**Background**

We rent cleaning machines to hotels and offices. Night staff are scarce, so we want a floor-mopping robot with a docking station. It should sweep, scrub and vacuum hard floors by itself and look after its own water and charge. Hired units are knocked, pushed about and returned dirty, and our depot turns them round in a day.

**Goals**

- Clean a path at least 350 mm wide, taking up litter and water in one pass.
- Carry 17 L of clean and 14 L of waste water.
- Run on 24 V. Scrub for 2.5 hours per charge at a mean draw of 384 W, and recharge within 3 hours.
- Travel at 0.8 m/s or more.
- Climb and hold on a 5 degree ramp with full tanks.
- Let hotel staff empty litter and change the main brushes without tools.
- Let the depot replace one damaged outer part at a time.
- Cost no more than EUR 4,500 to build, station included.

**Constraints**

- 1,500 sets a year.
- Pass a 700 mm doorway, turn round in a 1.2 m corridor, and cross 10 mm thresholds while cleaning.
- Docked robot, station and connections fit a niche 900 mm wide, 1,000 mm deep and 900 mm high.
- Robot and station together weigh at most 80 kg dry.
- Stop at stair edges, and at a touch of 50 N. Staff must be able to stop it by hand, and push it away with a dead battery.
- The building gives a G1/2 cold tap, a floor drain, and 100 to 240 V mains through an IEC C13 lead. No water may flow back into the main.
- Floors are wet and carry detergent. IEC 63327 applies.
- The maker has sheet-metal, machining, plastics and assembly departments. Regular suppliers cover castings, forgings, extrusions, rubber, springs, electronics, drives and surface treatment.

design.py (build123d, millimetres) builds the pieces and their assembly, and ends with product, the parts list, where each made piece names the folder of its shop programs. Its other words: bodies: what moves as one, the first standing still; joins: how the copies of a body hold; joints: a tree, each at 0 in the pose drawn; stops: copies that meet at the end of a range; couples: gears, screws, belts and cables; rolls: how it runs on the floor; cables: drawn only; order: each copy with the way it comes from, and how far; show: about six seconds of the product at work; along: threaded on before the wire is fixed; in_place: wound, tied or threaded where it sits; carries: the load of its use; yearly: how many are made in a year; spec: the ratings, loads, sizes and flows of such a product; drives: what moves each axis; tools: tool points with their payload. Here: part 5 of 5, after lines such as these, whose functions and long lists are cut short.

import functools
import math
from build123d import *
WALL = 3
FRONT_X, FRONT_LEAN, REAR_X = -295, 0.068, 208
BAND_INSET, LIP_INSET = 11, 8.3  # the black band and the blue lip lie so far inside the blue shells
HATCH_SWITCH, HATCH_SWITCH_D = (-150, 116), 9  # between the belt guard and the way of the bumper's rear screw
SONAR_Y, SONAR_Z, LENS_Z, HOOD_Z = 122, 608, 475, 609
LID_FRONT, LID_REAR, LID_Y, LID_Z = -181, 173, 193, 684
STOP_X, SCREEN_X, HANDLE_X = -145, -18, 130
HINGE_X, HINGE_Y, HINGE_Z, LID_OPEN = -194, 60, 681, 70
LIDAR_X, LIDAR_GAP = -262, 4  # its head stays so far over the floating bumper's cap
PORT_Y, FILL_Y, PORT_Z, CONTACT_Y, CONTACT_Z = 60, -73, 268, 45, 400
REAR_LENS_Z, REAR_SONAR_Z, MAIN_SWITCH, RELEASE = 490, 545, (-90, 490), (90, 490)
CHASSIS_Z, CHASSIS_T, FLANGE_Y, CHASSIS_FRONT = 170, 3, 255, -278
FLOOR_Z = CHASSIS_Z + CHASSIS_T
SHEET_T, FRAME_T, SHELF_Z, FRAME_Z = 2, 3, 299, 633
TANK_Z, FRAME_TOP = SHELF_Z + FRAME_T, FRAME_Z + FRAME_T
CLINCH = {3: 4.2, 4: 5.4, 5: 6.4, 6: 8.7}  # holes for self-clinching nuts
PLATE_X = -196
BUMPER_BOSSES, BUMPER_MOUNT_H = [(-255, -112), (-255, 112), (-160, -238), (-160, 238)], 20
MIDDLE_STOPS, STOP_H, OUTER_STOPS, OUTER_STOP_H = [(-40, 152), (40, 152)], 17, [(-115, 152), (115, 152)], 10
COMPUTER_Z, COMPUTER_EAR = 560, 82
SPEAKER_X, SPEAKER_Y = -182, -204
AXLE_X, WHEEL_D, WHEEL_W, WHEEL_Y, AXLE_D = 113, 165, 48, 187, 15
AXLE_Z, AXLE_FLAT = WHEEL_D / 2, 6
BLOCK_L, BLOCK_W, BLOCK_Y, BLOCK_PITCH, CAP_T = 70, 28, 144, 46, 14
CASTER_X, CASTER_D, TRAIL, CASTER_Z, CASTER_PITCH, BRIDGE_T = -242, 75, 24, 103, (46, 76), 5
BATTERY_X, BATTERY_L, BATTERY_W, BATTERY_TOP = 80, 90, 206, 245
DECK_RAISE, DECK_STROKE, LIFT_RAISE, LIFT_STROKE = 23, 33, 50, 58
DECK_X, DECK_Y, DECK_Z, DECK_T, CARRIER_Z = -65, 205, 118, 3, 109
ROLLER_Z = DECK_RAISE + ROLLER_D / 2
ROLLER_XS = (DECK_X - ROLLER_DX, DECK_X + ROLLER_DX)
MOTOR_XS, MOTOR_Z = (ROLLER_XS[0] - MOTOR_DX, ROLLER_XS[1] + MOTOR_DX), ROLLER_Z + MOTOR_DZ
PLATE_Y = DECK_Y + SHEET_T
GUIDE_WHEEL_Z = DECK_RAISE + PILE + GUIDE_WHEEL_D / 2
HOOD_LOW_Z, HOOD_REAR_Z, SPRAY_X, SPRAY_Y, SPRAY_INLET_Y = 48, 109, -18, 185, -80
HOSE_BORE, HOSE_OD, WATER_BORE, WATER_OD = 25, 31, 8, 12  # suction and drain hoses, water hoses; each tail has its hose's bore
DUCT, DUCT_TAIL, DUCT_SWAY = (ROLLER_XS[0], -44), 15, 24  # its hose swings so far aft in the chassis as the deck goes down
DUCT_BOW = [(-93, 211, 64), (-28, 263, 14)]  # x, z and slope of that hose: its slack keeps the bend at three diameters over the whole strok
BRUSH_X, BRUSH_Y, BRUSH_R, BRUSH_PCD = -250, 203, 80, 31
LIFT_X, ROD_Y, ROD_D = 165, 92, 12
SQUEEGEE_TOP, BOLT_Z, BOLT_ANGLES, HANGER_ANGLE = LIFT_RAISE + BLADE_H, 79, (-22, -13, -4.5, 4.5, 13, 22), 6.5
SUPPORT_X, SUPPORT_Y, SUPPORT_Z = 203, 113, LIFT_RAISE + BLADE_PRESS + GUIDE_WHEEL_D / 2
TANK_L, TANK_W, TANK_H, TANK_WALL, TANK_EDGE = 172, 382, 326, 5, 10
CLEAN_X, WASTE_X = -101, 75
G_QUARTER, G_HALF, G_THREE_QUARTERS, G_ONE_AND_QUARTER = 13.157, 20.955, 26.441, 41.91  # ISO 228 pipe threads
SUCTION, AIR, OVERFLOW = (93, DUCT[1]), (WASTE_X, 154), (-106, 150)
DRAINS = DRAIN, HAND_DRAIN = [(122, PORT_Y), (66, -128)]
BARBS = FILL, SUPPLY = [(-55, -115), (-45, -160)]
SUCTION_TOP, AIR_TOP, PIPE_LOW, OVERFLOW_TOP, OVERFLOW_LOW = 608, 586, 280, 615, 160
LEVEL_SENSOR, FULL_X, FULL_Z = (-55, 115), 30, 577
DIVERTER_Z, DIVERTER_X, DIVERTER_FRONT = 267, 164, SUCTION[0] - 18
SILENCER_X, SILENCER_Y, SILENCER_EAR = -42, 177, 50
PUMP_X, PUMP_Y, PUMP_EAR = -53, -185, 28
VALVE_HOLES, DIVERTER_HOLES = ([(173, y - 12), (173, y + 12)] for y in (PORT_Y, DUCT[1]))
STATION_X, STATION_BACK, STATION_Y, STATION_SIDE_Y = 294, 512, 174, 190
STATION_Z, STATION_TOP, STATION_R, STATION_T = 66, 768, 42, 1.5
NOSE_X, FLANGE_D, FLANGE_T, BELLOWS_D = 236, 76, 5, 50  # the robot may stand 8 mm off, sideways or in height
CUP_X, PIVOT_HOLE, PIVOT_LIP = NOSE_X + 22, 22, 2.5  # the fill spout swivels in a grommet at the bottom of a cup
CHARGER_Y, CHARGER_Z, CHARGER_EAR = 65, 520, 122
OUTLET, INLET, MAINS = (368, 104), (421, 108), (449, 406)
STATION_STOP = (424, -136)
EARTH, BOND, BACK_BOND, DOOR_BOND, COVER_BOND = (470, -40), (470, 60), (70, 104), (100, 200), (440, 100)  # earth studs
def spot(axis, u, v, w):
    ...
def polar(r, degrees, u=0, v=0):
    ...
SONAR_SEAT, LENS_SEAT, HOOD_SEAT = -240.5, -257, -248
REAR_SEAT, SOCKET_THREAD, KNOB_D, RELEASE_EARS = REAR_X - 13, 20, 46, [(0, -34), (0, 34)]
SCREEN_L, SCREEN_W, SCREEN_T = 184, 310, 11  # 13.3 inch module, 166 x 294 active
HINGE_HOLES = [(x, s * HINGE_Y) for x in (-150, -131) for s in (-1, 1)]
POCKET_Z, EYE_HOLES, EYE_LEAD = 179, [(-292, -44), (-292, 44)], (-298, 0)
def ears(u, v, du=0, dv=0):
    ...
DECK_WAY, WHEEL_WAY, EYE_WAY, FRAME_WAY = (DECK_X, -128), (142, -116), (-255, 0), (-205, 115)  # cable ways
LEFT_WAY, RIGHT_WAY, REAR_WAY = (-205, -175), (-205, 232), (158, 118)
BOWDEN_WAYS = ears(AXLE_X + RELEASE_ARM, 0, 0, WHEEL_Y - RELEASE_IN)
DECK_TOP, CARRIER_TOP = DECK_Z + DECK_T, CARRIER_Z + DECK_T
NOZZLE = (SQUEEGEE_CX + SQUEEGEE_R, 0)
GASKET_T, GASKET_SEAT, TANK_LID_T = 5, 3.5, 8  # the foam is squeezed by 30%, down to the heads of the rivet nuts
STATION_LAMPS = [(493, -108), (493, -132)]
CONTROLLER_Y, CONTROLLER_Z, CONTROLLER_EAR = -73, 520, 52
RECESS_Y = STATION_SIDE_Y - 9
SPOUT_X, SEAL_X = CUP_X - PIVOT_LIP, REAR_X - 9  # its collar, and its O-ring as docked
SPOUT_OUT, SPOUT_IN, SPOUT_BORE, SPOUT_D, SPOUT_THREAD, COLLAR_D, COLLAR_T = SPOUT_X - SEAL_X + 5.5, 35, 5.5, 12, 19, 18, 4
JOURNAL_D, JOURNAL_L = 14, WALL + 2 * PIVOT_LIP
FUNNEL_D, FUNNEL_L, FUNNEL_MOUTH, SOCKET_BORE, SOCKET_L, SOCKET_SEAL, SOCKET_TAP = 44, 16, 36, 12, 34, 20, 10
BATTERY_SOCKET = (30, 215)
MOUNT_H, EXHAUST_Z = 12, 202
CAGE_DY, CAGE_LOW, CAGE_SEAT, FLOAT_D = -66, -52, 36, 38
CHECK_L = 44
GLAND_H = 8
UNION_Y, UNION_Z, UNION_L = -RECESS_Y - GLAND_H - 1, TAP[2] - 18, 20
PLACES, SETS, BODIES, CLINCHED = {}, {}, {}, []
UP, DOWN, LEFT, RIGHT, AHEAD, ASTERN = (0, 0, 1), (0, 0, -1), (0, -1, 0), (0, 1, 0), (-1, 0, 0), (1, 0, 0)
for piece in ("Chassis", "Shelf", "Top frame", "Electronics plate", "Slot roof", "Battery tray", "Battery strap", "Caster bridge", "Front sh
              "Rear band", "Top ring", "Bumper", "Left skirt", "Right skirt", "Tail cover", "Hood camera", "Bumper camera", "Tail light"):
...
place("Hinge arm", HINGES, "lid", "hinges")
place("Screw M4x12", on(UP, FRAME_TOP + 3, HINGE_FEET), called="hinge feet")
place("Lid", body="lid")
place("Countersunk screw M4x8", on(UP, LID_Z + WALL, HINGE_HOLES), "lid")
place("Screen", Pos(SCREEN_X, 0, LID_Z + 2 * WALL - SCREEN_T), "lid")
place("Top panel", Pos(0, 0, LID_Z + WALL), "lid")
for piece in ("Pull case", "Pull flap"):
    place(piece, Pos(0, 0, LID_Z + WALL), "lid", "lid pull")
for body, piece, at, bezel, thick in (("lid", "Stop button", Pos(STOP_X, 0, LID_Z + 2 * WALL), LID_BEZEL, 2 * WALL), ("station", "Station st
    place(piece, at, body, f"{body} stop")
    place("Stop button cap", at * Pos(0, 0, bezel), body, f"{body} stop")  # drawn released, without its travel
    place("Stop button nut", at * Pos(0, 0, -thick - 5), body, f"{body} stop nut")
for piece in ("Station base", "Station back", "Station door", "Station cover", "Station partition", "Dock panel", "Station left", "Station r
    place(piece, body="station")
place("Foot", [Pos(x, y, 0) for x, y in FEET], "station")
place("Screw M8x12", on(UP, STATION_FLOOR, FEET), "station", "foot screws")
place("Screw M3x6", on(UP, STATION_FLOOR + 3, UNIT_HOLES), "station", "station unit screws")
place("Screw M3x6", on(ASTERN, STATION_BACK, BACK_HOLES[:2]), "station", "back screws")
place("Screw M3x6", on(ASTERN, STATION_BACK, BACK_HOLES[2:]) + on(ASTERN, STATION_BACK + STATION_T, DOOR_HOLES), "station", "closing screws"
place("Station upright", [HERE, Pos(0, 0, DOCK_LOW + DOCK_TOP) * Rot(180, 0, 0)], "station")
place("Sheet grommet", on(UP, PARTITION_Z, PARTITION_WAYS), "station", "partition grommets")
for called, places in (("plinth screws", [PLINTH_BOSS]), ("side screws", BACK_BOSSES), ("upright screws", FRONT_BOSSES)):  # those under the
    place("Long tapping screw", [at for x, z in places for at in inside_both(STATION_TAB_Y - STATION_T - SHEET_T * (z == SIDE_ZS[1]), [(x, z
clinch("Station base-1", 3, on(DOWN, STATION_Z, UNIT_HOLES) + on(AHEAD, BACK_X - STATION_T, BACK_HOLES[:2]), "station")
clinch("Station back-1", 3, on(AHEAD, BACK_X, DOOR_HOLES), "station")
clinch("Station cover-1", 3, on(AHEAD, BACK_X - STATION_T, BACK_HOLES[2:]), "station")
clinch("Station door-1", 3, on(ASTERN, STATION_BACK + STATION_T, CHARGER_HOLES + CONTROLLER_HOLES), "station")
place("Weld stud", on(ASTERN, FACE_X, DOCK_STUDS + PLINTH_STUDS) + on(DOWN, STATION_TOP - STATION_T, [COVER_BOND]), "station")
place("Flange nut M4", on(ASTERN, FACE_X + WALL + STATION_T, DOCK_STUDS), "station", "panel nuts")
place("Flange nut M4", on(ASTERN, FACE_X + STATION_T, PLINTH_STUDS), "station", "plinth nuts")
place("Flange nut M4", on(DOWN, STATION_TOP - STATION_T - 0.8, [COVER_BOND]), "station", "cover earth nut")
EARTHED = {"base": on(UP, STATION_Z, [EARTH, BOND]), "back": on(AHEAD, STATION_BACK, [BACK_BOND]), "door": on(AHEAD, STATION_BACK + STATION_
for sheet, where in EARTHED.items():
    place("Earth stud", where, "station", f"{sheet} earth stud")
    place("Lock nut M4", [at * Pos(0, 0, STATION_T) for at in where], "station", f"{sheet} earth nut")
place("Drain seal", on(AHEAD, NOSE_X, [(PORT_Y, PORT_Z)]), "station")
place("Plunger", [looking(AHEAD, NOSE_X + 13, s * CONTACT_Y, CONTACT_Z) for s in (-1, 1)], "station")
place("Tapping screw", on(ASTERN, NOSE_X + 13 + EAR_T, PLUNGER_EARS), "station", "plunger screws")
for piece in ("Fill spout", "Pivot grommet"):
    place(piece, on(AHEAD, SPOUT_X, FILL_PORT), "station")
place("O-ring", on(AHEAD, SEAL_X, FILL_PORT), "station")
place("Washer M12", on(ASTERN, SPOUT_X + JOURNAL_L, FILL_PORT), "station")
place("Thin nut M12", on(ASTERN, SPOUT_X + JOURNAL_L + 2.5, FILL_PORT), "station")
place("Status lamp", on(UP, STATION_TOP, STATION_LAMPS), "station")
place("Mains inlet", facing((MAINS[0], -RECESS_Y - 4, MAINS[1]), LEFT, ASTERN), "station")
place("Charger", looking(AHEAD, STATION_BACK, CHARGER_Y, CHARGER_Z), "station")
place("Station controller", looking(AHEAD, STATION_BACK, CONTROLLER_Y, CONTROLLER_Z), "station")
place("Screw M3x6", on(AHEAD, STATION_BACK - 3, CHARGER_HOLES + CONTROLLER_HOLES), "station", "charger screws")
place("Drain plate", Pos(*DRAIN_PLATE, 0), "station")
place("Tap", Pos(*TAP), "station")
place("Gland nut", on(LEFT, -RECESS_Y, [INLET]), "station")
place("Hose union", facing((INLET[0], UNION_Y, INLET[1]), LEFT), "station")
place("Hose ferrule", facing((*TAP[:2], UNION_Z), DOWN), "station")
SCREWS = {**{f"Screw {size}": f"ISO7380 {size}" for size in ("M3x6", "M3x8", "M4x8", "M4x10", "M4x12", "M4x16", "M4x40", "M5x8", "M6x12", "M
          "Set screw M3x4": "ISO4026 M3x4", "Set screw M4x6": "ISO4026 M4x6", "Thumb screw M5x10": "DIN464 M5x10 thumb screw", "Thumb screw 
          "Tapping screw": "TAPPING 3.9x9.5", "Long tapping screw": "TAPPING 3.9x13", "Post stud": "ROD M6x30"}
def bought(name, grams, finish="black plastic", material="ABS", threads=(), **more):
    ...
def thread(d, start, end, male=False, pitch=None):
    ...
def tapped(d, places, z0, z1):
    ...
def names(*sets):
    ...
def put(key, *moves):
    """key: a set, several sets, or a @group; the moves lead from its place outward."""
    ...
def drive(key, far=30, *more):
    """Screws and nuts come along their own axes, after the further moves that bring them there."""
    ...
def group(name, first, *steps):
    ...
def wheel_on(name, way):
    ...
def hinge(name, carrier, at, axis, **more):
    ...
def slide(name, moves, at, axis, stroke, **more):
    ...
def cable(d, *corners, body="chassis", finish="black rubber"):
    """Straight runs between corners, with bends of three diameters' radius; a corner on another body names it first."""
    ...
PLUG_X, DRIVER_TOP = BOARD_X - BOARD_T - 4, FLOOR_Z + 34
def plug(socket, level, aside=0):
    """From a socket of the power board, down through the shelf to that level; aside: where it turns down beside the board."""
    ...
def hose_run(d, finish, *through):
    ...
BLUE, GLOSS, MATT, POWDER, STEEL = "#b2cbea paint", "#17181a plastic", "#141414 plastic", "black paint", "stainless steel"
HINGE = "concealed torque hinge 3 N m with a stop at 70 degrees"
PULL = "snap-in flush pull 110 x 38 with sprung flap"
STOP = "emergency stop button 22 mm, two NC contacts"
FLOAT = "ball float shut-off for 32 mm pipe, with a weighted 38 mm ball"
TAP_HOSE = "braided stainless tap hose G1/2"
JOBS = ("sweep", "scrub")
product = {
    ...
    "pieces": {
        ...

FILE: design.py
        "Battery pad": bought("self-adhesive EPDM foam tape 22 x 3", 2, "black rubber", "foam"),
        "Tank pad": bought("self-adhesive EPDM foam strip 14 x 12", 5, "black rubber", "foam"),
        "Main switch": bought("sealed snap-in rocker switch 20 mm, 24 V 6 A", 8, material="PA6"),
        "Ring terminal": bought("crimp ring terminal M6, 6 mm2", 3, "zinc steel", "copper"),
        "Pad thermistor": bought("NTC thermistor 10 k in an insulated M6 ring lug", 2, "zinc steel", "copper"),
        "Blower": bought("brushless wet-duty suction blower 24 V 250 W 15 kPa with driver, tacho output and rubber inlet cuff", 850),
        **{name: bought(f"rubber mount 15 x {high}, M4, {shore} Shore", 7, "black rubber", "rubber NR", [thread(4, (0, 0, 0), (0, 0, -6), True), thread(4, (0, 0, high), (0, 0, high - 7))]) for name, high, shore in (("Blower mount", MOUNT_H, 55), ("Bumper mount", BUMPER_MOUNT_H, 40))},
        **{name: bought(f"rubber buffer 20 x {high}, M4", grams, "black rubber", "rubber NR", [thread(4, (0, 0, 0), (0, 0, -6), True)]) for name, high, grams in (("Rubber stop", STOP_H, 9), ("Short rubber stop", OUTER_STOP_H, 7))},
        "Pump": bought("diaphragm dosing pump 24 V 8 W 0.3 L/min with strainer and shut-off valve", 220),
        "Drain valve": bought("motorised ball valve DN20 24 V 5 W, spring return, with rubber inlet cuff and G3/4 outlet", 380, "grey plastic", "PVC",
                              [*tapped(4, [(u, v - PORT_Y) for u, v in VALVE_HOLES], SHELF_Z, SHELF_Z - 10), thread(G_THREE_QUARTERS, (REAR_X - WALL, 0, PORT_Z), (REAR_X + FLANGE_T, 0, PORT_Z), True, 1.814)]),
        "Diverter": bought("motorised three-way valve DN20 24 V 5 W, spring return, with rubber cuff and two 25 mm tails", 260, "grey plastic", "PVC", tapped(4, [(u, v - DUCT[1]) for u, v in DIVERTER_HOLES], SHELF_Z, SHELF_Z - 10)),
        "Check valve": bought("check valve G1/4 with EPDM face seal and 8 mm barb", 10, "white plastic", "acetal (POM)", [thread(G_QUARTER, (0, 0, -8), (0, 0, 0), True, 1.337)]),
        "Socket nut": bought("gland lock nut M20 x 1.5", 2, material="PA6", threads=[thread(SOCKET_THREAD, (0, 0, 0), (0, 0, 6), pitch=1.5)]),
        "Port flange": bought("threaded flange G3/4, 76 mm, with sealing washer", 25, material="PP", threads=[thread(G_THREE_QUARTERS, (0, 0, 0), (0, 0, FLANGE_T), pitch=1.814)]),
        "Tank connector": bought("PVC tank connector G1 1/4 for 32 mm pipe, with EPDM washer", 35, "grey plastic", "PVC", [thread(G_ONE_AND_QUARTER, (0, 0, -10), (0, 0, TANK_WALL), True, 2.309)]),
        "Back nut": bought("PVC back nut G1 1/4", 11, "grey plastic", "PVC", [thread(G_ONE_AND_QUARTER, (0, 0, 0), (0, 0, 8), pitch=2.309)]),
        "Nozzle elbow": bought("EPDM hose elbow 25 mm with a rigid tail", 20, "black rubber", "rubber EPDM"),
        "Suction elbow": bought("PVC elbow 32 mm with a 25 mm spigot", 30, "grey plastic", "PVC"),
        "Float cage": bought(FLOAT, 70, "grey plastic", "PVC"),
        "Float": bought(FLOAT, 18, "white plastic", "PP", rattles=True),
        "Tank spigot": bought("HDPE spin-weld tank spigot 25 mm", 8, "#4a4c50 plastic", "HDPE"),
        "Hand drain hose": bought("ribbed EPDM drain hose 25 x 31, 440 mm, with a clamping cuff", 110, "black rubber", "rubber EPDM"),
        "Hose plug": bought("hose plug 25 mm", 10, "#2a62b8 plastic", "PP"),
        "Hose clip": bought("snap-in pipe clip 31 mm", 5, material="PA6"),
        "Filter bag": bought("wet-and-dry fleece filter bag 0.5 L, dust class M, with a rubber collar for a 25 mm spigot", 15, "#e6e6e0 felt", "felt"),
        **{f"{kind} grommet": bought(f"rubber cable grommet {size}", 2, "black rubber", "rubber EPDM") for kind, size in (("Wide", "24 x 3"), ("Narrow", "14 x 3"), ("Sheet", "18 x 2"))},
        "Tank barb": bought("push-in tank fitting with EPDM seal, 8 mm barb", 6, "white plastic", "PP"),
        "Filler cap": bought("vented plug cap 90 mm", 45, "#2a62b8 plastic", "TPE"),
        "Level sensor": bought("push-in hydrostatic level sensor 5 V 0.1 W with EPDM seal", 12),
        "Full switch": bought("side-mounted reed float switch 5 V 0.1 W, NC, push-in with EPDM seal", 14, "white plastic", "PP"),
        "Wheel driver": bought("dual hub servo driver 24 V 2 x 15 A, CAN, with terminals for the brakes", 380, "black paint", "aluminium 6063-T6"),
        "Computer": bought("navigation computer 12 V 15 W, finned case, with inertial unit, CAN, Wi-Fi and 4G", 520, "black paint", "aluminium 6063-T6"),
        "Screen": bought("touch screen 13.3 inch 1920 x 1080, 12 V 7 W", 720, "#1c1d21 plastic", "glass"),
        "Speaker": bought("boxed loudspeaker 4 ohm 3 W with M4 inserts", 50, threads=tapped(4, ears(0, 0, 0, 11), 0, -7)),
        "Lidar": bought("2D lidar 5 V 2 W, 25 m", 170, "#202020 plastic"),
        "Hood camera": bought("depth camera 5 V 2 W, USB", 90),
        "Bumper camera": bought("time-of-flight camera 5 V 2 W, USB, with M3 inserts", 80, "#2c2c2e plastic", threads=tapped(3, EYE_HOLES, POCKET_Z, POCKET_Z + 7)),
        "Lens camera": bought("wide-angle camera 5 V 1 W, USB", 20),
        "Sonar": bought("twin ultrasonic sensor 5 V 0.1 W", 25, "#202022 plastic"),
        "Cliff sensor": bought("infrared time-of-flight cliff sensor 5 V 0.3 W, 4 m, 100 readings a second", 14),
        "Floor sensor": bought("infrared cliff and carpet sensor 5 V 0.1 W", 8),
        "Hatch switch": bought("sealed snap-in door switch 9 mm, 24 V 0.5 A, closed while pressed", 4, material="PA6"),
        "Bumper switch": bought("sealed plunger switch 5 V 0.1 W, NC, 12 mm overtravel, with slotted feet", 12, material="PA6"),
        "Tail light": bought("LED tail light bar 12 V 2 W", 45, "#b01818 plastic", "PC"),
        **{name: bought(STOP, 30, threads=[thread(22, (0, 0, 0), (0, 0, -18), True, 1)]) for name in ("Stop button", "Station stop")},
        "Stop button cap": bought(STOP, 8, "#b8262b plastic"),
        "Stop button nut": bought("panel nut M22 x 1", 3, threads=[thread(22, (0, 0, 0), (0, 0, 5), pitch=1)]),
        "Hinge base": bought(HINGE, 70, STEEL, "stainless steel 304"),
        "Hinge arm": bought(HINGE, 110, STEEL, "stainless steel 304", tapped(4, [(x - HINGE_X, 0) for x, y in HINGE_HOLES if y > 0], LID_Z - HINGE_Z, -3)),
        "Pull case": bought(PULL, 18, "#232427 plastic"),
        "Pull flap": bought(PULL, 4, "#232427 plastic"),
        "Ball stud": bought("ball stud 6 mm with thread-forming shank 3.9 x 8", 2, "zinc steel", "cold-heading steel C10C", [thread(3.9, (0, 0, 0), (0, 0, 8), True, -1.3)]),
        "Stud catch": bought("rubber catch for 6 mm ball stud, 40 N, for a 9 mm hole", 1, "black rubber", "rubber EPDM"),
        "Drain seal": bought(f"push-in EPDM bellows face seal {BELLOWS_D} mm", 12, "black rubber", "rubber EPDM"),
        "Pivot grommet": bought(f"soft EPDM grommet {JOURNAL_D} x {PIVOT_HOLE} x {WALL}", 3, "black rubber", "rubber EPDM"),
        "O-ring": {"bought": "ORING 8.5x2", "material": "rubber EPDM"},
        "Foot": bought("square cabinet foot 38 x 66 with M8 steel insert", 60, "#1a1a1a plastic", "PA6", tapped(8, [(0, 0)], STATION_Z, STATION_Z - 16)),
        "Charger": bought("battery charger 100-240 V to 29.4 V 25 A 750 W with fan, fuse and contact sensing", 1900, "aluminium", "aluminium 6063-T6"),
        "Station controller": bought("dock controller 24 V 2 W with radio, relay outputs and auxiliary supply", 160),
        "Plunger": bought("sprung charging contact 30 A", 45, "brass", "brass C360"),
        "Drain pump": bought("drain pump 24 V 30 W", 420),
        "Inlet valve": bought("solenoid valve G1/2 24 V 5 W, normally closed, with 4 L/min flow limiter, double check valve and 8 mm barb", 220, threads=[thread(G_HALF, (INLET[0], UNION_Y - 12, INLET[1]), (INLET[0], WALL - RECESS_Y, INLET[1]), True, 1.814)]),
        "Mains inlet": bought("snap-in IEC 60320 C14 inlet with switch and fuse 250 V 10 A", 25, material="PA6"),
        "Status lamp": bought("snap-in panel LED 5 mm 24 V 0.1 W", 1, "#8890a8 plastic", "PA6"),
        "Drain hose": bought("EPDM drain hose 28 mm with cuff", 150, "#1b1b1b rubber", "rubber EPDM"),
        "Tap hose": bought(TAP_HOSE, 130, "chrome", "stainless steel 304"),
        **dict.fromkeys(("Hose union", "Hose ferrule"), bought(TAP_HOSE, 20, "chrome", "brass CW617N", [thread(G_HALF, (0, 0, 0), (0, 0, 12), pitch=1.814)])),
        "Gland nut": bought("back nut G1/2", 3, material="PA6", threads=[thread(G_HALF, (0, 0, 0), (0, 0, GLAND_H), pitch=1.814)]),
        "Tap": bought("bib tap G1/2", 180, "chrome", "brass CW617N", [thread(G_HALF, (0, 0, -30), (0, 0, -18), True, 1.814)]),
        **{name: {"bought": spec} for name, spec in SCREWS.items()},  # the machine screws are stainless and have a locking patch
        **{f"Thumb screw M5x{length}": bought(SCREWS[f"Thumb screw M5x{length}"], 14, STEEL, "stainless steel 304", [thread(5, (0, 0, 0), (0, 0, -length), True)]) for length in (10, 16)},
        "Shoulder screw": bought("shoulder screw ISO 7379 8 x 10, M6", 11, STEEL, "stainless steel 304", [thread(6, (0, 0, 0), (0, 0, -11), True)]),
        "Weld stud": bought("weld stud ISO 13918 PT M4 x 12", 1, "copper", "mild steel S235", [thread(4, (0, 0, 0.8), (0, 0, 12), True)]),
        "Flange nut M4": bought("flange lock nut DIN 6926 M4", 1, "zinc steel", "cold-heading steel C10C", tapped(4, [(0, 0)], 0, 5.5)),

        "Rivet nut M5": bought("closed-end rivet nut M5 with seal and spacer head", 4, STEEL, "stainless steel 304", tapped(5, [(0, 0)], GASKET_SEAT, -9), set=True),
        **{f"Clinch nut M{d}": {"bought": f"CLINCH M{d}"} for d in CLINCH},  # those in the stainless drive plate are of the hardened grade
        "Stop washer": bought("large washer ISO 7093 M6", 3, STEEL, "stainless steel 304"),
        **{name: {"bought": spec} for name, spec in (("Magnet", "MAGNET 10x3"), ("Standoff", "STANDOFF M3x10"), ("Earth stud", "STUD M4x12"), ("Insert M4x8", "INSERT M4x8"), ("Insert M5x8", "INSERT M5x8"), ("Lock nut M4", "ISO10511 M4"),
                                                     ("Thin nut M6", "ISO4035 M6"), ("Lock nut M6", "ISO7040 M6"), ("Lock nut M8", "ISO7040 M8"), ("Washer M12", "ISO7089 M12"), ("Thin nut M12", "ISO4035 M12"))},
    },
    "bodies": BODIES,
    "joins": [
        *[[f"Hub stator-{k}", f"Wheel cap-{k}", "clamp"] for k in (1, 2)],
        ["Spray pipe-1", "Brush housing-1", "weld"],  # hot plate
        ["Box rail-1", "Drive plate-1", "weld"], ["Dust box-1", "Drive plate-1", "snap"], ["Right dust box-1", "Roller door-1", "snap"],
        *[[f"Bearing outer-{3 * k + 3}", f"{job.title()} roller-1", "snap"] for k, job in enumerate(JOBS)],
        *[[name, "Squeegee body-1", "press"] for name in names("Insert M5x8", "Nozzle elbow")], *[[name, "Bumper-1", "press"] for name in names("Insert M4x8")],  # the knurled inserts are melted in
        *[[name, "Waste tank-1", "weld"] for name in names("Tank spigot")], *[[name, "Waste tank-1", "stake"] for name in names("Rivet nut M5")],
        ["Hand drain hose-1", "Tank spigot-2", "press"], ["Hose plug-1", "Hand drain hose-1", "press"], ["Filter bag-1", "Suction elbow-1", "press"],
        *CLINCHED, *[[name, "Chassis-1", "snap"] for name in names("Hatch switch")],
        *[[stud, f"Stud catch-{stud.split('-')[1]}", "snap"] for shell in CATCHES for stud in names(f"{shell} studs")],
        ["Battery pad-1", "Battery strap-1", "glue"], ["Main switch-1", "Rear panel-1", "snap"], ["Pull case-1", "Lid-1", "snap"], ["Drain seal-1", "Dock panel-1", "press"],
        *[[f"Tank pad-{k}", f"Tank rail-{k}", "glue"] for k in (1, 2)],
        *[[name, "Clean tank-1", "snap"] for name in names("Tank barb")], ["Filler cap-1", "Clean tank-1", "press"],
        ["Level sensor-1", "Clean tank-1", "snap"], ["Full switch-1", "Waste tank-1", "snap"], ["Debris basket-1", "Waste tank-1", "rests"],
        *[[f"{pipe} pipe-1", f"Tank connector-{k}", "glue"] for k, pipe in enumerate(("Suction", "Air", "Overflow"), 1)], ["Suction elbow-1", "Suction pipe-1", "glue"], ["Float cage-1", "Air pipe-1", "glue"],
        *[[name, "Electronics plate-1", "press"] for name in names("Standoff")],
        *[[name, f"Hatch-{k // 2 + 1}", "glue"] for k, name in enumerate(names("right magnets", "left magnets"))],
        *[[name, "Chassis-1", "magnet"] for name in names("right magnets", "left magnets")],
        ["Screen-1", "Lid-1", "glue"],  # adhesive foam gasket
        *[[name, "Station cover-1", "weld"] for name in names("Weld stud")], *[[name, "Station cover-1", "snap"] for name in names("Status lamp")],
        *[[name, f"Station {sheet}-1", "press"] for sheet in EARTHED for name in names(f"{sheet} earth stud")],
        ["Mains inlet-1", "Station left-1", "snap"], ["Drain hose-1", "Drain pump-1", "press"], ["Drain hose-1", "Drain plate-1", "press"],  # the plate is screwed to the building's floor drain
    ],
    "joints": [
        hinge("left wheel", "chassis", (AXLE_X, -WHEEL_Y, AXLE_Z), RIGHT),
        hinge("right wheel", "chassis", (AXLE_X, WHEEL_Y, AXLE_Z), RIGHT),
        hinge("caster fork", "chassis", (CASTER_X, 0, 95), UP),
        hinge("caster wheel", "caster fork", (CASTER_X + TRAIL, 0, CASTER_D / 2), RIGHT),
        # each actuator's rod moves with its tool; once that is on the floor it slides on through the float spring
        slide("deck lift", "deck", (DECK_X, 0, FLOOR_Z), DOWN, DECK_STROKE),
        slide("rear lift", "rear tool", (LIFT_X, 0, FLOOR_Z), DOWN, LIFT_STROKE),
        *[hinge(f"{job} roller", "deck", (x, 0, ROLLER_Z), RIGHT) for job, x in zip(JOBS, ROLLER_XS)],
        *[hinge(f"{job} motor", "deck", (x, -DECK_Y, MOTOR_Z), RIGHT) for job, x in zip(JOBS, MOTOR_XS)],
        hinge("side brush", "deck", (BRUSH_X, BRUSH_Y, DECK_TOP), UP),
        *[hinge(f"{side} guide wheel", "deck", (DECK_X, s * (PLATE_Y + 5), GUIDE_WHEEL_Z), RIGHT) for side, s in (("left", -1), ("right", 1))],
        *[hinge(f"{side} support wheel", "rear tool", (SUPPORT_X, s * (SUPPORT_Y + 5), SUPPORT_Z), RIGHT) for side, s in (("left", -1), ("right", 1))],
        hinge("lid", "chassis", (HINGE_X, 0, HINGE_Z), LEFT, range=[0, LID_OPEN], holds_by=["Hinge base-1", "Hinge arm-1"]),
        hinge("brake release", "chassis", (REAR_X, *RELEASE), ASTERN, range=[0, 90], holds_by=["Release case-1", "Release knob-1"]),
        # only the fill spout joins the two: the station stands against the wall, and the robot drives off its spout, seal and contacts
        slide("undock", "station", (REAR_X, FILL_Y, PORT_Z), ASTERN, 900, comes_out=True),
    ],
    "stops": [
        {"joint": "deck lift", "at": 0, "between": ["Deck buffer-1", "Guide bush-1"]},
        {"joint": "deck lift", "at": DECK_STROKE, "between": ["Stop washer-1", "Guide bush-1"]},
        {"joint": "rear lift", "at": 0, "between": ["Buffer-1", "Guide bush-3"]},
        {"joint": "rear lift", "at": LIFT_STROKE, "between": ["Stop washer-3", "Guide bush-3"]},
        {"joint": "lid", "at": 0, "between": ["Lid-1", "Top ring-1"]},
        {"joint": "lid", "at": LID_OPEN, "between": ["Hinge arm-1", "Hinge base-1"]},
        *[{"joint": "brake release", "at": end, "between": ["Release knob-1", "Release case-1"]} for end in (0, 90)],
        {"joint": "undock", "at": 0, "between": ["Plunger-1", "Charging pad-1"]},
    ],
    "couples": [{"follows": f"{job} motor", "drive": f"{job} roller", "between": [f"Pinion-{k}", f"Pulley-{k}"], "belt": f"Belt-{k}"} for k, job in enumerate(JOBS, 1)],
    "rolls": {"along": list(AHEAD), "wheels": [["left wheel", "Tyre-1"], ["right wheel", "Tyre-2"], ["caster wheel", "Caster wheel-1"]]},
    "drives": [
        *[{"joint": f"{side} wheel", "by": [f"Hub stator-{k}", f"Hub rotor-{k}"], "rated": 7, "peak": 12, "speed": 700, "brake": True} for k, side in enumerate(("left", "right"), 1)],
        *[{"joint": f"{job} roller", "by": [f"Roller motor-{k}", f"Motor rotor-{k}"], "rated": 0.68, "peak": 1.4, "speed": 6000} for k, job in enumerate(JOBS, 1)],
        {"joint": "side brush", "by": ["Brush motor-1", "Brush spindle-1"], "rated": 0.7, "peak": 1.8, "speed": 900},
        *[{"joint": joint, "by": [f"Actuator case-{k}", f"Actuator rod-{k}"], "rated": 200, "peak": 300, "speed": 10, "brake": True} for k, joint in enumerate(("deck lift", "rear lift"), 1)],  # the self-locking screw is the brake
    ],
    "tools": [{"on": "Clean tank-1", "at": [CLEAN_X, 0, TANK_Z + TANK_H / 2], "payload_kg": 17}, {"on": "Waste tank-1", "at": [WASTE_X, 0, TANK_Z + TANK_H / 2], "payload_kg": 14}],
    "carries": [{"on": ["Clean tank-1", "Waste tank-1"], "newtons": 305}],
    # Rails, all. 24 V: battery 50 Ah with its 60 A fuse, turned on by the main switch; the charging pads feed it through an ideal diode, which keeps them dead.
    # Each pad has a thermistor on the socket "pad heat"; at 70 C the computer has the station switch its charger off.
    # Wheel rail and tool rail: 24 V, each behind a 30 A fuse and two 30 A relays in series, one on each NC contact of the stop button.
    # The coils of the tool rail's relays share a return through both hatch switches in series, whose wires run in the bumper switches' four-core leads.
    # The controller precharges both through a MOSFET and a 47 ohm PTC each, and gives up if a rail hasn't risen within 0.5 s.
    # 12 V 5 A (3.3 A drawn) and 5 V 3 A: step-down converters on the power board, behind a 5 A fuse and ahead of the relays. Station: mains 100-240 V 9 A, fused inlet, charger 29.4 V 25 A.
    # Hub motors with Hall sensors and encoders: wheel driver, 2 x 15 A, on the sockets "wheels" (XT60, 4 mm2) and "wheel bus".
    # Their brakes (0.5 A each at most): a 3 milliohm MOSFET, whose drain is watched, and a 2 A fuse behind the stop button, by the socket "brakes" and two cores of each motor's cable.
    # Without current they hold; the knob at the rear frees them for pushing, and its switch on the socket "release" keeps the drives off meanwhile.
    # Roller motors (3.1 A, 6 A peak) and blower (10.4 A): built-in drivers, fed the tool rail and a speed signal from "sweep", "scrub" (1 mm2, 10 A fuses) and "blower" (2 x 1.5 mm2 a pole, 15 A fuse).
    # "sweep" ties its motor's direction input low and "scrub" high, so the rollers turn against each other. Each sends back a tacho signal; the blower races if the float shuts, which stops the work too.
    # Side brush and both actuators (1.5 A peak): a bridge each, behind a 7 A fuse. Pump, drain valve and diverter: a MOSFET and a 1 A fuse each on the tool rail. Tail light: a MOSFET on 12 V.
    # A 5 V buffer drives the gates of all low-side MOSFETs.
    # Ultrasonic, cliff, floor and level sensors: 5 V and an input of the controller each; bumper switches and the waste tank's switch: an input each.
    # Computer: 12 V and CAN; lidar, four cameras, screen and speaker hang on it.
    # Station: the controller switches charger, drain pump and inlet valve; its stop button cuts all three. The inlet's earth has a stud of its own; back, door and cover are bonded to a second.
    # Cables end in plugs or ring terminals, and each hose lies over its barb under a clip; they are drawn to the tips only
    "cables": [
        cable(10, *plug("battery", 260), (-110, 30, 260), (-65, 30, 260), (-15, *BATTERY_SOCKET), (BATTERY_X - BATTERY_L / 2, *BATTERY_SOCKET)),
        cable(6, *plug("charge", 292, 3.5), (-115, 34, 292), (196, 34, 292), (196, 34, 330), (REAR_X - 6.5, CONTACT_Y, 362), (REAR_X - 6.5, CONTACT_Y, CONTACT_Z - 20), finish="red rubber"),
        cable(6, *plug("charge", 292, -3.5), (-111, 27, 292), (196, 27, 292), (196, 27, 322), (REAR_X - 6.5, -CONTACT_Y, 355), (REAR_X - 6.5, -CONTACT_Y, CONTACT_Z - 20)),
        cable(3, (REAR_X - 18, *MAIN_SWITCH), (176, *MAIN_SWITCH), (176, -100, 420), (196, -110, 330), (196, -110, 285), (110, -92, 285), (110, -92, BATTERY_TOP)),
        cable(10, *plug("wheels", 286), (25, -74, 286), (41, -205, 286), (41, -205, DRIVER_TOP)),
        cable(4, *plug("wheel bus", 294, -131), (-110, -131, 294), (-80, -136, 294), (8, -136, 294), (25, -170, 294), (25, -170, DRIVER_TOP)),
        cable(4, *plug("brakes", 287, -136), (-110, -136, 287), (-80, -141, 287), (0, -141, 287), (25, -190, 287), (25, -190, DRIVER_TOP)),
        cable(6, (AXLE_X, BLOCK_W / 2 - BLOCK_Y, AXLE_Z), (AXLE_X, -110.5, AXLE_Z), (146, -117, 120), (146, -117, 232), (106, -200, 232), (106, -200, DRIVER_TOP)),
        cable(6, (AXLE_X, BLOCK_Y - BLOCK_W / 2, AXLE_Z), (AXLE_X, 110.5, AXLE_Z), (133, 110.5, 110), (133, 110.5, 150), (138, -114, 150), (138, -114, 228), (96, -170, 228), (96, -170, DRIVER_TOP)),
        # each roller motor's lead lies in a U that opens as the deck goes down
        cable(6, *plug("sweep", 271), (-150, -80, 271), (-92, -141, 259), (12, -141, 259), ("deck", 12, -141, 217), ("deck", -68, -133, 217), ("deck", -69, -130, MOTOR_Z), ("deck", MOTOR_XS[0] + 21, -130, MOTOR_Z)),
        cable(6, *plug("scrub", 271), (-132, -70, 271), (-85, -132, 259), (12, -132, 259), ("deck", 12, -132, 217), ("deck", -62, -125, 217), ("deck", -61, -126, MOTOR_Z), ("deck", MOTOR_XS[1] - 21, -126, MOTOR_Z)),
        cable(8, *plug("blower", 288), (60, 67, 288), (60, 118, 288), (60, 118, 262)),
        cable(4, *plug("side brush", 265), (-105, 83, 265), (-105, 98, 198), (-160, 98, 198), (-175, BRUSH_Y, 205), ("deck", BRUSH_X, BRUSH_Y, 205), ("deck", BRUSH_X, BRUSH_Y, DECK_TOP + 62)),
        cable(4, *plug("deck lift", 281), (-130, 12, 281), (-105, 0, 281), (DECK_X - 18, 0, 281)),
        cable(4, *plug("rear lift", 281), (-20, 23, 281), (20, 10, 281), (LIFT_X - 15, 10, 281)),
        cable(4, *plug("pump", 280, -141), (-115, -141, 280), (-115, -180, 200), (PUMP_X - 42, -180, 200)),
        cable(4, *plug("valve", 281, 131), (-150, 131, 281), (-90, 98, 281), (20, 66, 268), (100, 33, 268), (136, 33, 268), (136, 33, PORT_Z - 28)),
        cable(4, *plug("diverter", 275, 136), (-150, 136, 275), (-90, 98, 275), (20, 45, 262), (119, 25, 262), (119, 0, 262)),
        cable(3, *plug("left bumper", 272, -146), (-117, -146, 272), (-117, -104, 197), (-150, -104, 197), (-203, -177, 190), (-203, -177, 158), (-227, -195, 165), (-239.6, -207.6, 165)),
        cable(3, *plug("right bumper", 269, 141), (-150, 141, 269), (-114, 112, 269), (-114, 103, 194), (-150, 103, 194), (*RIGHT_WAY, 186), (*RIGHT_WAY, 156), (-240, 242, 164), (-263.1, 233.4, 165)),
        *[cable(3, *plug(f"{side} cliff", 263, s * 151), (-226, s * 150, 263), (-226.2, s * 119.6, 263)) for side, s in (("left", -1), ("right", 1))],
        cable(3, *plug("front floor", 266, -156), (-112, -156, 266), (-112, -100, 192), (-150, -100, 192), (-207, -173, 185), (-207, -173, 158), (-219, -173, 158)),
        cable(3, *plug("rear floor", 295.5, 156), (-165, 156, 295.5), (-130, 98, 295.5), (135, 98, 295.5), (*REAR_WAY, 295.5), (*REAR_WAY, 156), (186, 118, 156), (186, 131, 156)),
        cable(3, *plug("clean level", 290, 161), (-160, 161, 290), (-125, 115, 290), (LEVEL_SENSOR[0] - 8, 115, 292)),
        cable(3, *plug("waste level", 0, -150), (-190, -222, 470), (FULL_X, -222, 470), (FULL_X, -214, FULL_Z), (FULL_X, -3 - TANK_W / 2, FULL_Z)),
        *[cable(3, *plug(f"{side} sonar", 497), (-220, s * SONAR_Y, 520), (-220, s * SONAR_Y, SONAR_Z), (SONAR_SEAT + 8, s * SONAR_Y, SONAR_Z)) for side, s in (("left", -1), ("right", 1))],
        cable(3, *plug("rear sonar", 0, 150), (-190, 222, 470), (174, 222, 470), (174, 150, REAR_SONAR_Z), (174, 0, REAR_SONAR_Z), (REAR_SEAT - 8, 0, REAR_SONAR_Z)),
        cable(3, *plug("light", 0, 150), (-190, 222, 480), (169, 222, 480), (169, 150, 560), (172, 30, 614), (REAR_X - BAND_INSET - 6, 30, 614)),
        cable(3, *plug("release", 502), (-216, 75, 502), (-216, 195, 502), (-190, 227, 502), (176, 227, 502), (185, 140, 502), (185, RELEASE[0] + 28, 502)),
        *[cable(3, *plug("pad heat", 510 - by, by), (-222, 75, 510 - by), (-222, 195, 510 - by), (-192, 231 - by, 510 - by), (-160, 231 - by, 450 - by), (170, 231 - by, 450 - by), (190, 150, 450 - by), (190, s * CONTACT_Y + 25, 450 - by),
                (REAR_X - 6, s * CONTACT_Y, 440), (REAR_X - 6, s * CONTACT_Y, CONTACT_Z + 17)) for s, by in ((-1, -2), (1, 2))],
        # each hatch switch joins the lead of the bumper switch on its side
        cable(3, (HATCH_SWITCH[0], 16 - FLANGE_Y, HATCH_SWITCH[1]), (HATCH_SWITCH[0], -230, HATCH_SWITCH[1]), (HATCH_SWITCH[0], -230, 163), (-222, -238, 163), (-236.1, -223.9, 165)),
        cable(3, (HATCH_SWITCH[0], FLANGE_Y - 16, HATCH_SWITCH[1]), (HATCH_SWITCH[0], 230, HATCH_SWITCH[1]), (HATCH_SWITCH[0], 230, 163), (-200, 223, 163), (-244, 233, 164), (-259.6, 229.9, 165)),
        # Bowden cables from the release knob to both brakes
        *[cable(5, (REAR_SEAT - 12, RELEASE[0] + 14 * s, RELEASE[1] - 25), (REAR_SEAT - 12, RELEASE[0] + 14 * s, 430), *way, (196, s * 122, 320), (196, s * 122, 275), (*at, 225), (*at, AXLE_Z + 8))
          for s, way, at in zip((-1, 1), ([(178, -100, 365)], []), BOWDEN_WAYS)],
        cable(6, *plug("computer", COMPUTER_Z - 45)),
        cable(4, (LIDAR_X + 26, 0, 266), (-219, 0, 266), (-219, 0, 310), (-242, 0, 335), (-242, 15, 440), (-218, 15, 490), (-218, 15, COMPUTER_Z - 45)),
        cable(4, (*EYE_LEAD, POCKET_Z), (*EYE_LEAD, 126), (*EYE_WAY, 126), (*EYE_WAY, 198), (-150, -96, 198), (-100, -96, 198), (-100, -88, 281), (-218, -88, 281), (-218, -88, 310), (-242, -88, 335), (-242, -60, 440), (-218, -60, 490), (-218, -60, COMPUTER_Z - 45)),
        cable(4, (LENS_SEAT + 10, 0, LENS_Z), (-222, 0, LENS_Z), (-222, 0, COMPUTER_Z - 45)),
        cable(4, (HOOD_SEAT + 7, 45, 598), (HOOD_SEAT + 7, 62, 598), (HOOD_SEAT + 7, 62, 568), (PLATE_X - 30, 62, 568)),
        cable(4, (REAR_SEAT - 10, 0, REAR_LENS_Z), (164, 0, REAR_LENS_Z), (164, 222, REAR_LENS_Z), (-190, 222, REAR_LENS_Z), (-212, 150, 540), (-212, 75, 540)),
        cable(3, (SPEAKER_X - 18, SPEAKER_Y + 11, 585), (SPEAKER_X - 18, -160, 585), (-207, -130, 585), (-207, -75, 585)),
        cable(5, (-205, 75, 595), (-205, 112.5, 595), (-205, 112.5, 656), (-165, 130, 654), ("lid", -125, 112, 662), ("lid", -95, 70, 660), ("lid", SCREEN_X - 60, 0, 660), ("lid", SCREEN_X - 60, 0, LID_Z + 2 * WALL - SCREEN_T)),
        cable(4, *plug("stop", 507), (-203, 117.6, 507), (-205, 117.6, 650), (-165, 145, 647), ("lid", -132, 120, 652), ("lid", STOP_X, 80, 655), ("lid", STOP_X, 10, 655)),

        # stretch hoses, drawn closed up, which draw out to twice that length: squeegee and brush housing to the diverter
        hose_run(HOSE_OD, MATT, ("rear tool", (NOZZLE[0] - 31.2, -18, SQUEEGEE_TOP + 40), (-0.87, -0.5, 0)), ("chassis", (168, DUCT[1], 188), (-0.2, 0, 0.98)), ("chassis", (DIVERTER_X, DUCT[1], DIVERTER_Z - 37), UP)),
        hose_run(HOSE_OD, MATT, ("deck", (*DUCT, DECK_Z + DUCT_TAIL), UP), *(("chassis", (x, DUCT[1], z), spot("y", *polar(1, slope), 0)) for x, z, slope in DUCT_BOW), ("chassis", (DIVERTER_FRONT - DUCT_TAIL, DUCT[1], DIVERTER_Z), ASTERN)),
        # water hoses: dock to clean tank, tank to pump, pump to spray pipe
        cable(WATER_OD, (REAR_X - SOCKET_L - CHECK_L, FILL_Y, PORT_Z), (50, FILL_Y, PORT_Z), (5, -108, 250), (*FILL, 244), (*FILL, TANK_Z - 18), finish="clear"),
        hose_run(WATER_OD, "clear", ("chassis", (*SUPPLY, TANK_Z - 18), DOWN), ("chassis", (PUMP_X + 8, PUMP_Y, FLOOR_Z + 54), DOWN)),
        cable(WATER_OD, (PUMP_X + 32, PUMP_Y, FLOOR_Z + 54), (PUMP_X + 32, PUMP_Y, 272), (SPRAY_X, SPRAY_INLET_Y, 272), ("deck", SPRAY_X, SPRAY_INLET_Y, HOOD_REAR_Z + 24), finish="clear"),
        # station: the drain hose, and a braided 8 x 14 hose for 15 bar, both under the partition
        hose_run(HOSE_OD, MATT, ("station", (NOSE_X + 45, PORT_Y, PORT_Z), ASTERN), ("station", (OUTLET[0], -25, 250), (0.2, -0.93, -0.3)), ("station", (OUTLET[0], -105, OUTLET[1] + 44), DOWN)),
        cable(14, (INLET[0], -105, INLET[1] + 44), (INLET[0], -105, PORT_Z), (330, FILL_Y, PORT_Z), (SPOUT_X + SPOUT_IN, FILL_Y, PORT_Z), body="station", finish="clear"),
        cable(7, (MAINS[0], 18 - RECESS_Y, MAINS[1]), (MAINS[0], -125, MAINS[1]), (475, -60, 440), (475, CHARGER_Y - 65, 440), body="station"),
        cable(3, (MAINS[0], 18 - RECESS_Y, 392), (MAINS[0], -120, 392), (465, -44, 380), (465, -44, 300), (*EARTH, 120), (*EARTH, STATION_Z + 12), body="station", finish="green rubber"),
        *[cable(3, (*BOND, STATION_Z + 12), (*BOND, 104), *way, body="station", finish="green rubber")
          for way in (((486, *BACK_BOND), (STATION_BACK - 12, *BACK_BOND)), ((470, *DOOR_BOND), (STATION_BACK + STATION_T - 12, *DOOR_BOND)), ((*COVER_BOND, 200), (*COVER_BOND, STATION_TOP - STATION_T - 12)))],
        *[cable(6, (STATION_BACK - 62, y, 430), (400, y, 430), (330, s * CONTACT_Y, CONTACT_Z), (NOSE_X + 33, s * CONTACT_Y, CONTACT_Z), body="station", finish=colour) for s, y, colour in ((1, 45, "red rubber"), (-1, 20, "black rubber"))],
        cable(5, (495, CHARGER_Y - 65, 500), (495, CONTROLLER_Y + 45, 500), body="station"),
        cable(4, (495, -38, CONTROLLER_Z - 35), (495, -38, 420), (462.5, -38, 370), (462.5, -38, 300), (440, -20, 110), (OUTLET[0] + 12, -40, 110), (OUTLET[0] + 12, -80, 110), body="station"),
        cable(4, (503, -38, CONTROLLER_Z - 35), (503, -38, 420), (467.5, -38, 365), (467.5, -38, 300), (485, -30, 170), (INLET[0], -50, 120), (INLET[0], -80, 120), body="station"),
        *[cable(3, (x, y, CONTROLLER_Z + 35), (x, y, 600), (*at, 680), (*at, STATION_TOP - low), body="station") for x, y, at, low in ((488, -100, STATION_STOP, 42), (495, -90, STATION_LAMPS[0], 12), (500, -108, STATION_LAMPS[1], 12))],
    ],
    "order": [
        {"put": ["Chassis-1"]},
        *drive("chassis nuts", 10), put(("Wide grommet", "Narrow grommet"), UP, 15), put("Lower post", UP, 30), *drive("post feet"), put("Wheel block", DOWN, 80), *drive("block screws"),
        group("caster bridge", "Caster bridge", *drive("caster bridge nuts", 10)), put("@caster bridge", DOWN, 80), *drive("bridge screws"),
        put(("Floor sensor", "Bumper switch"), DOWN, 90), *drive("floor sensor screws"), *drive("switch screws"), *drive("bumper stops"), *drive("Hatch switch", 40),
        put("Left skirt", LEFT, 90), put("Right skirt", RIGHT, 90), *drive("skirt screws", 15),
        put("left hub motor", DOWN, 170), put("right hub motor", DOWN, 170), put("Wheel cap", DOWN, 90), *drive("cap screws"),
        put("Guide bush", UP, 60), put("actuators", UP, 100), *drive("bush screws"), *drive("actuator screws"),
        *[group(f"{job} spindle", f"{job} housing", put(f"{job} bearing 2", RIGHT, 30), put(f"{job} bearing 1", RIGHT, 30)) for job in JOBS],
        group("deck", "Deck bridge", *drive("deck bridge nuts", 10), put("Deck rod", UP, 30), *drive("deck rod screws"), put("deck buffers", UP, 130),
              group("hood", "Brush housing", put("Spray pipe", UP, 30)), put("@hood", DOWN, 60), *drive("housing screws"),
              put("brush gearmotor", UP, 60), *drive("gearmotor screws"),
              group("drive side", "Drive plate", *drive("drive plate nuts", 10), put("Box rail", RIGHT, 30), *wheel_on("left guide", LEFT), put("roller motors", RIGHT, 60),
                    *[put(f"@{job} spindle", LEFT, 40) for job in JOBS], *drive("drive screws"), put(("sweep shaft", "scrub shaft"), RIGHT, 60), put(("sweep pulley", "scrub pulley"), LEFT, 40),
                    *[step for k, job in enumerate(JOBS, 1) for step in (group(f"{job} belt", f"{job} pinion", {"put": [f"Belt-{k}"], "in_place": "wound"}), put(f"@{job} belt", LEFT, 40))], *drive("set screws", 12),
                    put("Belt guard", LEFT, 60), *drive("guard screws")),
              put("@drive side", LEFT, 440), *drive("drive plate screws")),
        put(("deck spring", "rear tool spring"), DOWN, 60), put("@deck", DOWN, 260), *drive("deck nut", 90), put("deck stop washers", UP, 30), *drive("deck stop screws"),
        *[group(job, f"{job.title()} roller", put(f"{job} idler bearing", RIGHT, 20)) for job in JOBS], *[put(f"@{job}", RIGHT, 500) for job in JOBS],
        group("door", "Roller door", put("Idler pin", LEFT, 30), *drive("idler screws"), *wheel_on("right guide", RIGHT)),
        put("@door", RIGHT, 22, DOWN, 150), *drive("door screws", 32, DOWN, 150), put("Side brush", DOWN, 90), *drive("brush screw", 60),
        group("carrier", "Lift carrier", put("Lift rod", UP, 30), *drive("rear tool rod screws"), put("rear tool buffers", UP, 150), *wheel_on("left support", LEFT), *wheel_on("right support", RIGHT)),
        put("@carrier", DOWN, 260), *drive("rear tool nut"), put("rear tool stop washers", UP, 30), *drive("rear tool stop screws"),
        group("squeegee", "Squeegee body", put("Insert M5x8", UP, 20), put("Front blade", AHEAD, 30), put("Rear blade", ASTERN, 30), put("Front strip", AHEAD, 30), put("Rear strip", ASTERN, 30), *drive("blade bolts", 50), *drive("blade nuts", 15)),
        put("@squeegee", DOWN, 130), *drive("squeegee screws"), put("Nozzle elbow", UP, 40), put("Tail cover", UP, 70), *drive("tail screws"),
        group("strap", "Battery strap", put("Battery pad", DOWN, 20)), put("@strap", UP, 90), *drive("strap screws"),
        put("Blower mount", UP, 20), put("Blower", UP, 40), *drive("blower screws"), put(("Silencer", "Pump", "Wheel driver"), UP, 100), *drive("unit screws"),
        group("bumper", "Bumper", *drive("Insert M4x8", 20), *drive("Bumper mount", 20), put("Bumper camera", UP, 50), *drive("eye screws")), put("@bumper", UP, 2.5, AHEAD, 220), *drive("bumper screws"),
        group("roof", "Slot roof", *drive("slot roof nuts", 10), put("roof grommets", ASTERN, 15), put(("Lidar", "Cliff sensor"), UP, 60), *drive("lidar screws"), put("Roof post", UP, 30), *drive("roof post feet")), put("@roof", UP, 100), *drive("roof screws"),
        group("battery", "Battery tray", put("Battery", UP, 130)), put("@battery", DOWN, 260), *drive("tray screws", 140),
        group("shelf", "Shelf", *drive("shelf nuts", 10), *drive("tank stops"), put(("Drain valve", "Diverter"), DOWN, 40), *drive("valve screws")), put("@shelf", UP, 80), *drive("roof post heads"), *drive("Post stud"), put("Upper post", UP, 30),
        group("electronics", "Electronics plate", *drive("electronics plate nuts", 10), put("Standoff", ASTERN, 20), put(("Power board", "Computer"), AHEAD, 30), *drive("board screws"), *drive("computer screws")),
        put("@electronics", UP, 40), *drive("plate feet"), group("top frame", "Top frame", *drive("top frame nuts", 10), put("frame grommet", UP, 15), put("Speaker", DOWN, 30), *drive("speaker screws")), put("@top frame", UP, 130), *drive("post heads"), *drive("Stud catch", 12),
        group("visor", "Visor", put(("visor sensors", "Hood camera"), ASTERN, 50), *drive("visor sensor screws")), put("@visor", AHEAD, 100),
        group("rear band", "Rear band", put("Tail light", AHEAD, 60), *drive("light screws")), put("@rear band", ASTERN, 100), put("Left band", LEFT, 50), put("Right band", RIGHT, 50), *drive("band screws", 65, UP, 150),
        group("rear panel", "Rear panel", put("rear sensors", AHEAD, 40), put("brake release", AHEAD, 50), *drive("rear sensor screws"), put(("Contact carrier", "Main switch", "Fill socket"), ASTERN, 50), *drive("Socket nut"), *drive("Check valve"),
              *drive("carrier screws"), *drive("carrier nuts"), put("Charging pad", ASTERN, 30), *drive("Thin nut M6"), put("Ring terminal", AHEAD, 30), put("Pad thermistor", AHEAD, 30), *drive("pad nuts")),
        put("@rear panel", ASTERN, 120), *drive("shell screws", 95, UP, 380), put("Port flange", ASTERN, 20),
        group("clean tank", "Clean tank", put(("Tank barb", "Level sensor"), DOWN, 30), put("overflow connector", UP, 20, (CLEAN_X - OVERFLOW[0], -OVERFLOW[1], 0), 1, UP, 330), *drive("overflow nut"),
              put("Overflow pipe", DOWN, 330), put("Filler cap", UP, 30)),
        group("waste tank", "Waste tank", put("Tank spigot", DOWN, 20), put("Full switch", LEFT, 60), put("suction connector", UP, 20, LEFT, 20, UP, 330), put("air connector", UP, 20, LEFT, 80, UP, 330),
              *drive("suction nut"), *drive("air nut"), put(("Suction pipe", "Air pipe"), DOWN, 330), put("Suction elbow", UP, 90), put("float valve", UP, 10.5, LEFT, 42, UP, 130),
              *drive("Rivet nut M5", 20), group("basket", "Debris basket", put("Filter bag", UP, 190)), put("@basket", LEFT, 12.5, UP, 190), put("Tank gasket", UP, 20), put("Tank lid", UP, 20), *drive("Thumb screw M5x16")),
        put("@clean tank", UP, 500), put("@waste tank", UP, 380),
        put("Hose clip", LEFT, 40), *drive("clip screw", 40), group("hand drain", "Hand drain hose", put("Hose plug", UP, 30)), put("@hand drain", DOWN, 18, LEFT, 160),
        *[step for k in (1, 2) for step in ({"group": f"rail {k}", "steps": [{"put": [f"Tank rail-{k}"]}, *drive(f"rail {k} nuts", 10), put(f"Tank pad-{k}", DOWN, 20)]}, put(f"@rail {k}", UP, 40))], *drive("rail screws"),
        put("hinges", UP, 40), *drive("hinge feet"), put("Top ring", UP, 70), *drive("ring screws"),
        group("lid", "Lid", put("lid stop nut", DOWN, 20), put("Screen", UP, 20)), put("@lid", UP, 70), *drive("Countersunk screw M4x8"), put("Top panel", UP, 40), put("lid stop", UP, 60), put("lid pull", UP, 40),
        *[step for shell, way in zip(CATCHES, (AHEAD, LEFT, RIGHT)) for step in (group(shell.lower(), shell, put(f"{shell} studs", tuple(-c for c in way), 20)), put(f"@{shell.lower()}", way, 160))],
        put("caster", DOWN, 110), *drive("caster screws", 110), put("Dust box", LEFT, 280), put("Right dust box", RIGHT, 280),
        *[step for side, way in (("left", LEFT), ("right", RIGHT)) for step in (group(f"{side} hatch", f"{side} hatch", put(f"{side} magnets", tuple(-c for c in way), 20)), put(f"@{side} hatch", way, 40))],
        group("station", "Station base", *drive("station base nuts", 10), put("base earth stud", DOWN, 20), *drive("base earth nut"), put("Foot", DOWN, 30), *drive("foot screws"), put(("Drain pump", "Inlet valve"), UP, 60), *drive("station unit screws"),
              group("back", "Station back", *drive("station back nuts", 10), put("back earth stud", ASTERN, 20), *drive("back earth nut")), put("@back", ASTERN, 50), *drive("back screws"),
              group("partition", "Station partition", put("partition grommets", UP, 15)), put("@partition", AHEAD, 80),
              put("Station left", LEFT, 50), put("Station right", RIGHT, 50), *drive("plinth screws", 30, UP, 60, AHEAD, 100), *drive("side screws", 30, AHEAD, 300), put("Mains inlet", LEFT, 40),
              group("dock", "Dock panel", put("Plunger", ASTERN, 100), *drive("plunger screws", 80), put(("Pivot grommet", "Drain seal"), AHEAD, 50), put("Fill spout", AHEAD, 70), put("O-ring", AHEAD, 20), *drive("Washer M12", 90), *drive("Thin nut M12", 90)),
              group("cover", "Station cover", *drive("Weld stud", 20), *drive("cover earth nut"), *drive("station cover nuts", 10), put(("station stop", "Status lamp"), UP, 60), put("station stop nut", DOWN, 50), put("@dock", ASTERN, 100), put("Station upright", ASTERN, 40), *drive("panel nuts")),
              put("@cover", AHEAD, 260), *drive("plinth nuts", 15, UP, 60, ASTERN, 260), *drive("upright screws", 120, ASTERN, 260),
              group("station door", "Station door", *drive("station door nuts", 10), put("door earth stud", ASTERN, 20), *drive("door earth nut"), put(("Charger", "Station controller"), AHEAD, 30), *drive("charger screws")), put("@station door", ASTERN, 90), *drive("closing screws"),
              *drive("Gland nut"), put(("Tap hose", "Hose union", "Hose ferrule"), LEFT, 40), put("Tap", UP, 40), put("Drain hose", LEFT, 40), put("Drain plate", DOWN, 30)),
        put("@station", ASTERN, 150),
    ],
    "show": [
        {"move": {"roll": 250, "undock": 250}, "seconds": 1},
        {"move": {"deck lift": DECK_RAISE, "rear lift": LIFT_RAISE, "sweep roller": -360, "scrub roller": 360, "side brush": 360}, "seconds": 0.8},
        {"move": {"roll": 900, "undock": 900, "sweep roller": -2160, "scrub roller": 2160, "side brush": 1800}, "seconds": 2, "steady": True},
        {"move": {"deck lift": 0, "rear lift": 0, "caster fork": 180}, "seconds": 0.6},
        {"move": {"roll": 0, "undock": 0}, "seconds": 1.6},
        {"move": {"lid": LID_OPEN}, "seconds": 0.7},
        {"move": {"lid": 0}, "seconds": 0.6},
    ],
    "spec": {"grams": 64000, "volts": 24, "watts": 384, "run_hours": 2.5,
             "flows": [{"of": "water", "bar": 0.03, "in": [DRAIN[0], PORT_Y, TANK_Z + 3], "out": [REAR_X + 2, PORT_Y, PORT_Z], "bore": 18},
                       {"of": "air", "bar": 0.15, "in": [AIR[0], AIR[1] + CAGE_DY, AIR_TOP + CAGE_SEAT + 2], "out": [AIR[0] - 74, SILENCER_Y, EXHAUST_Z], "bore": 18}]},
}
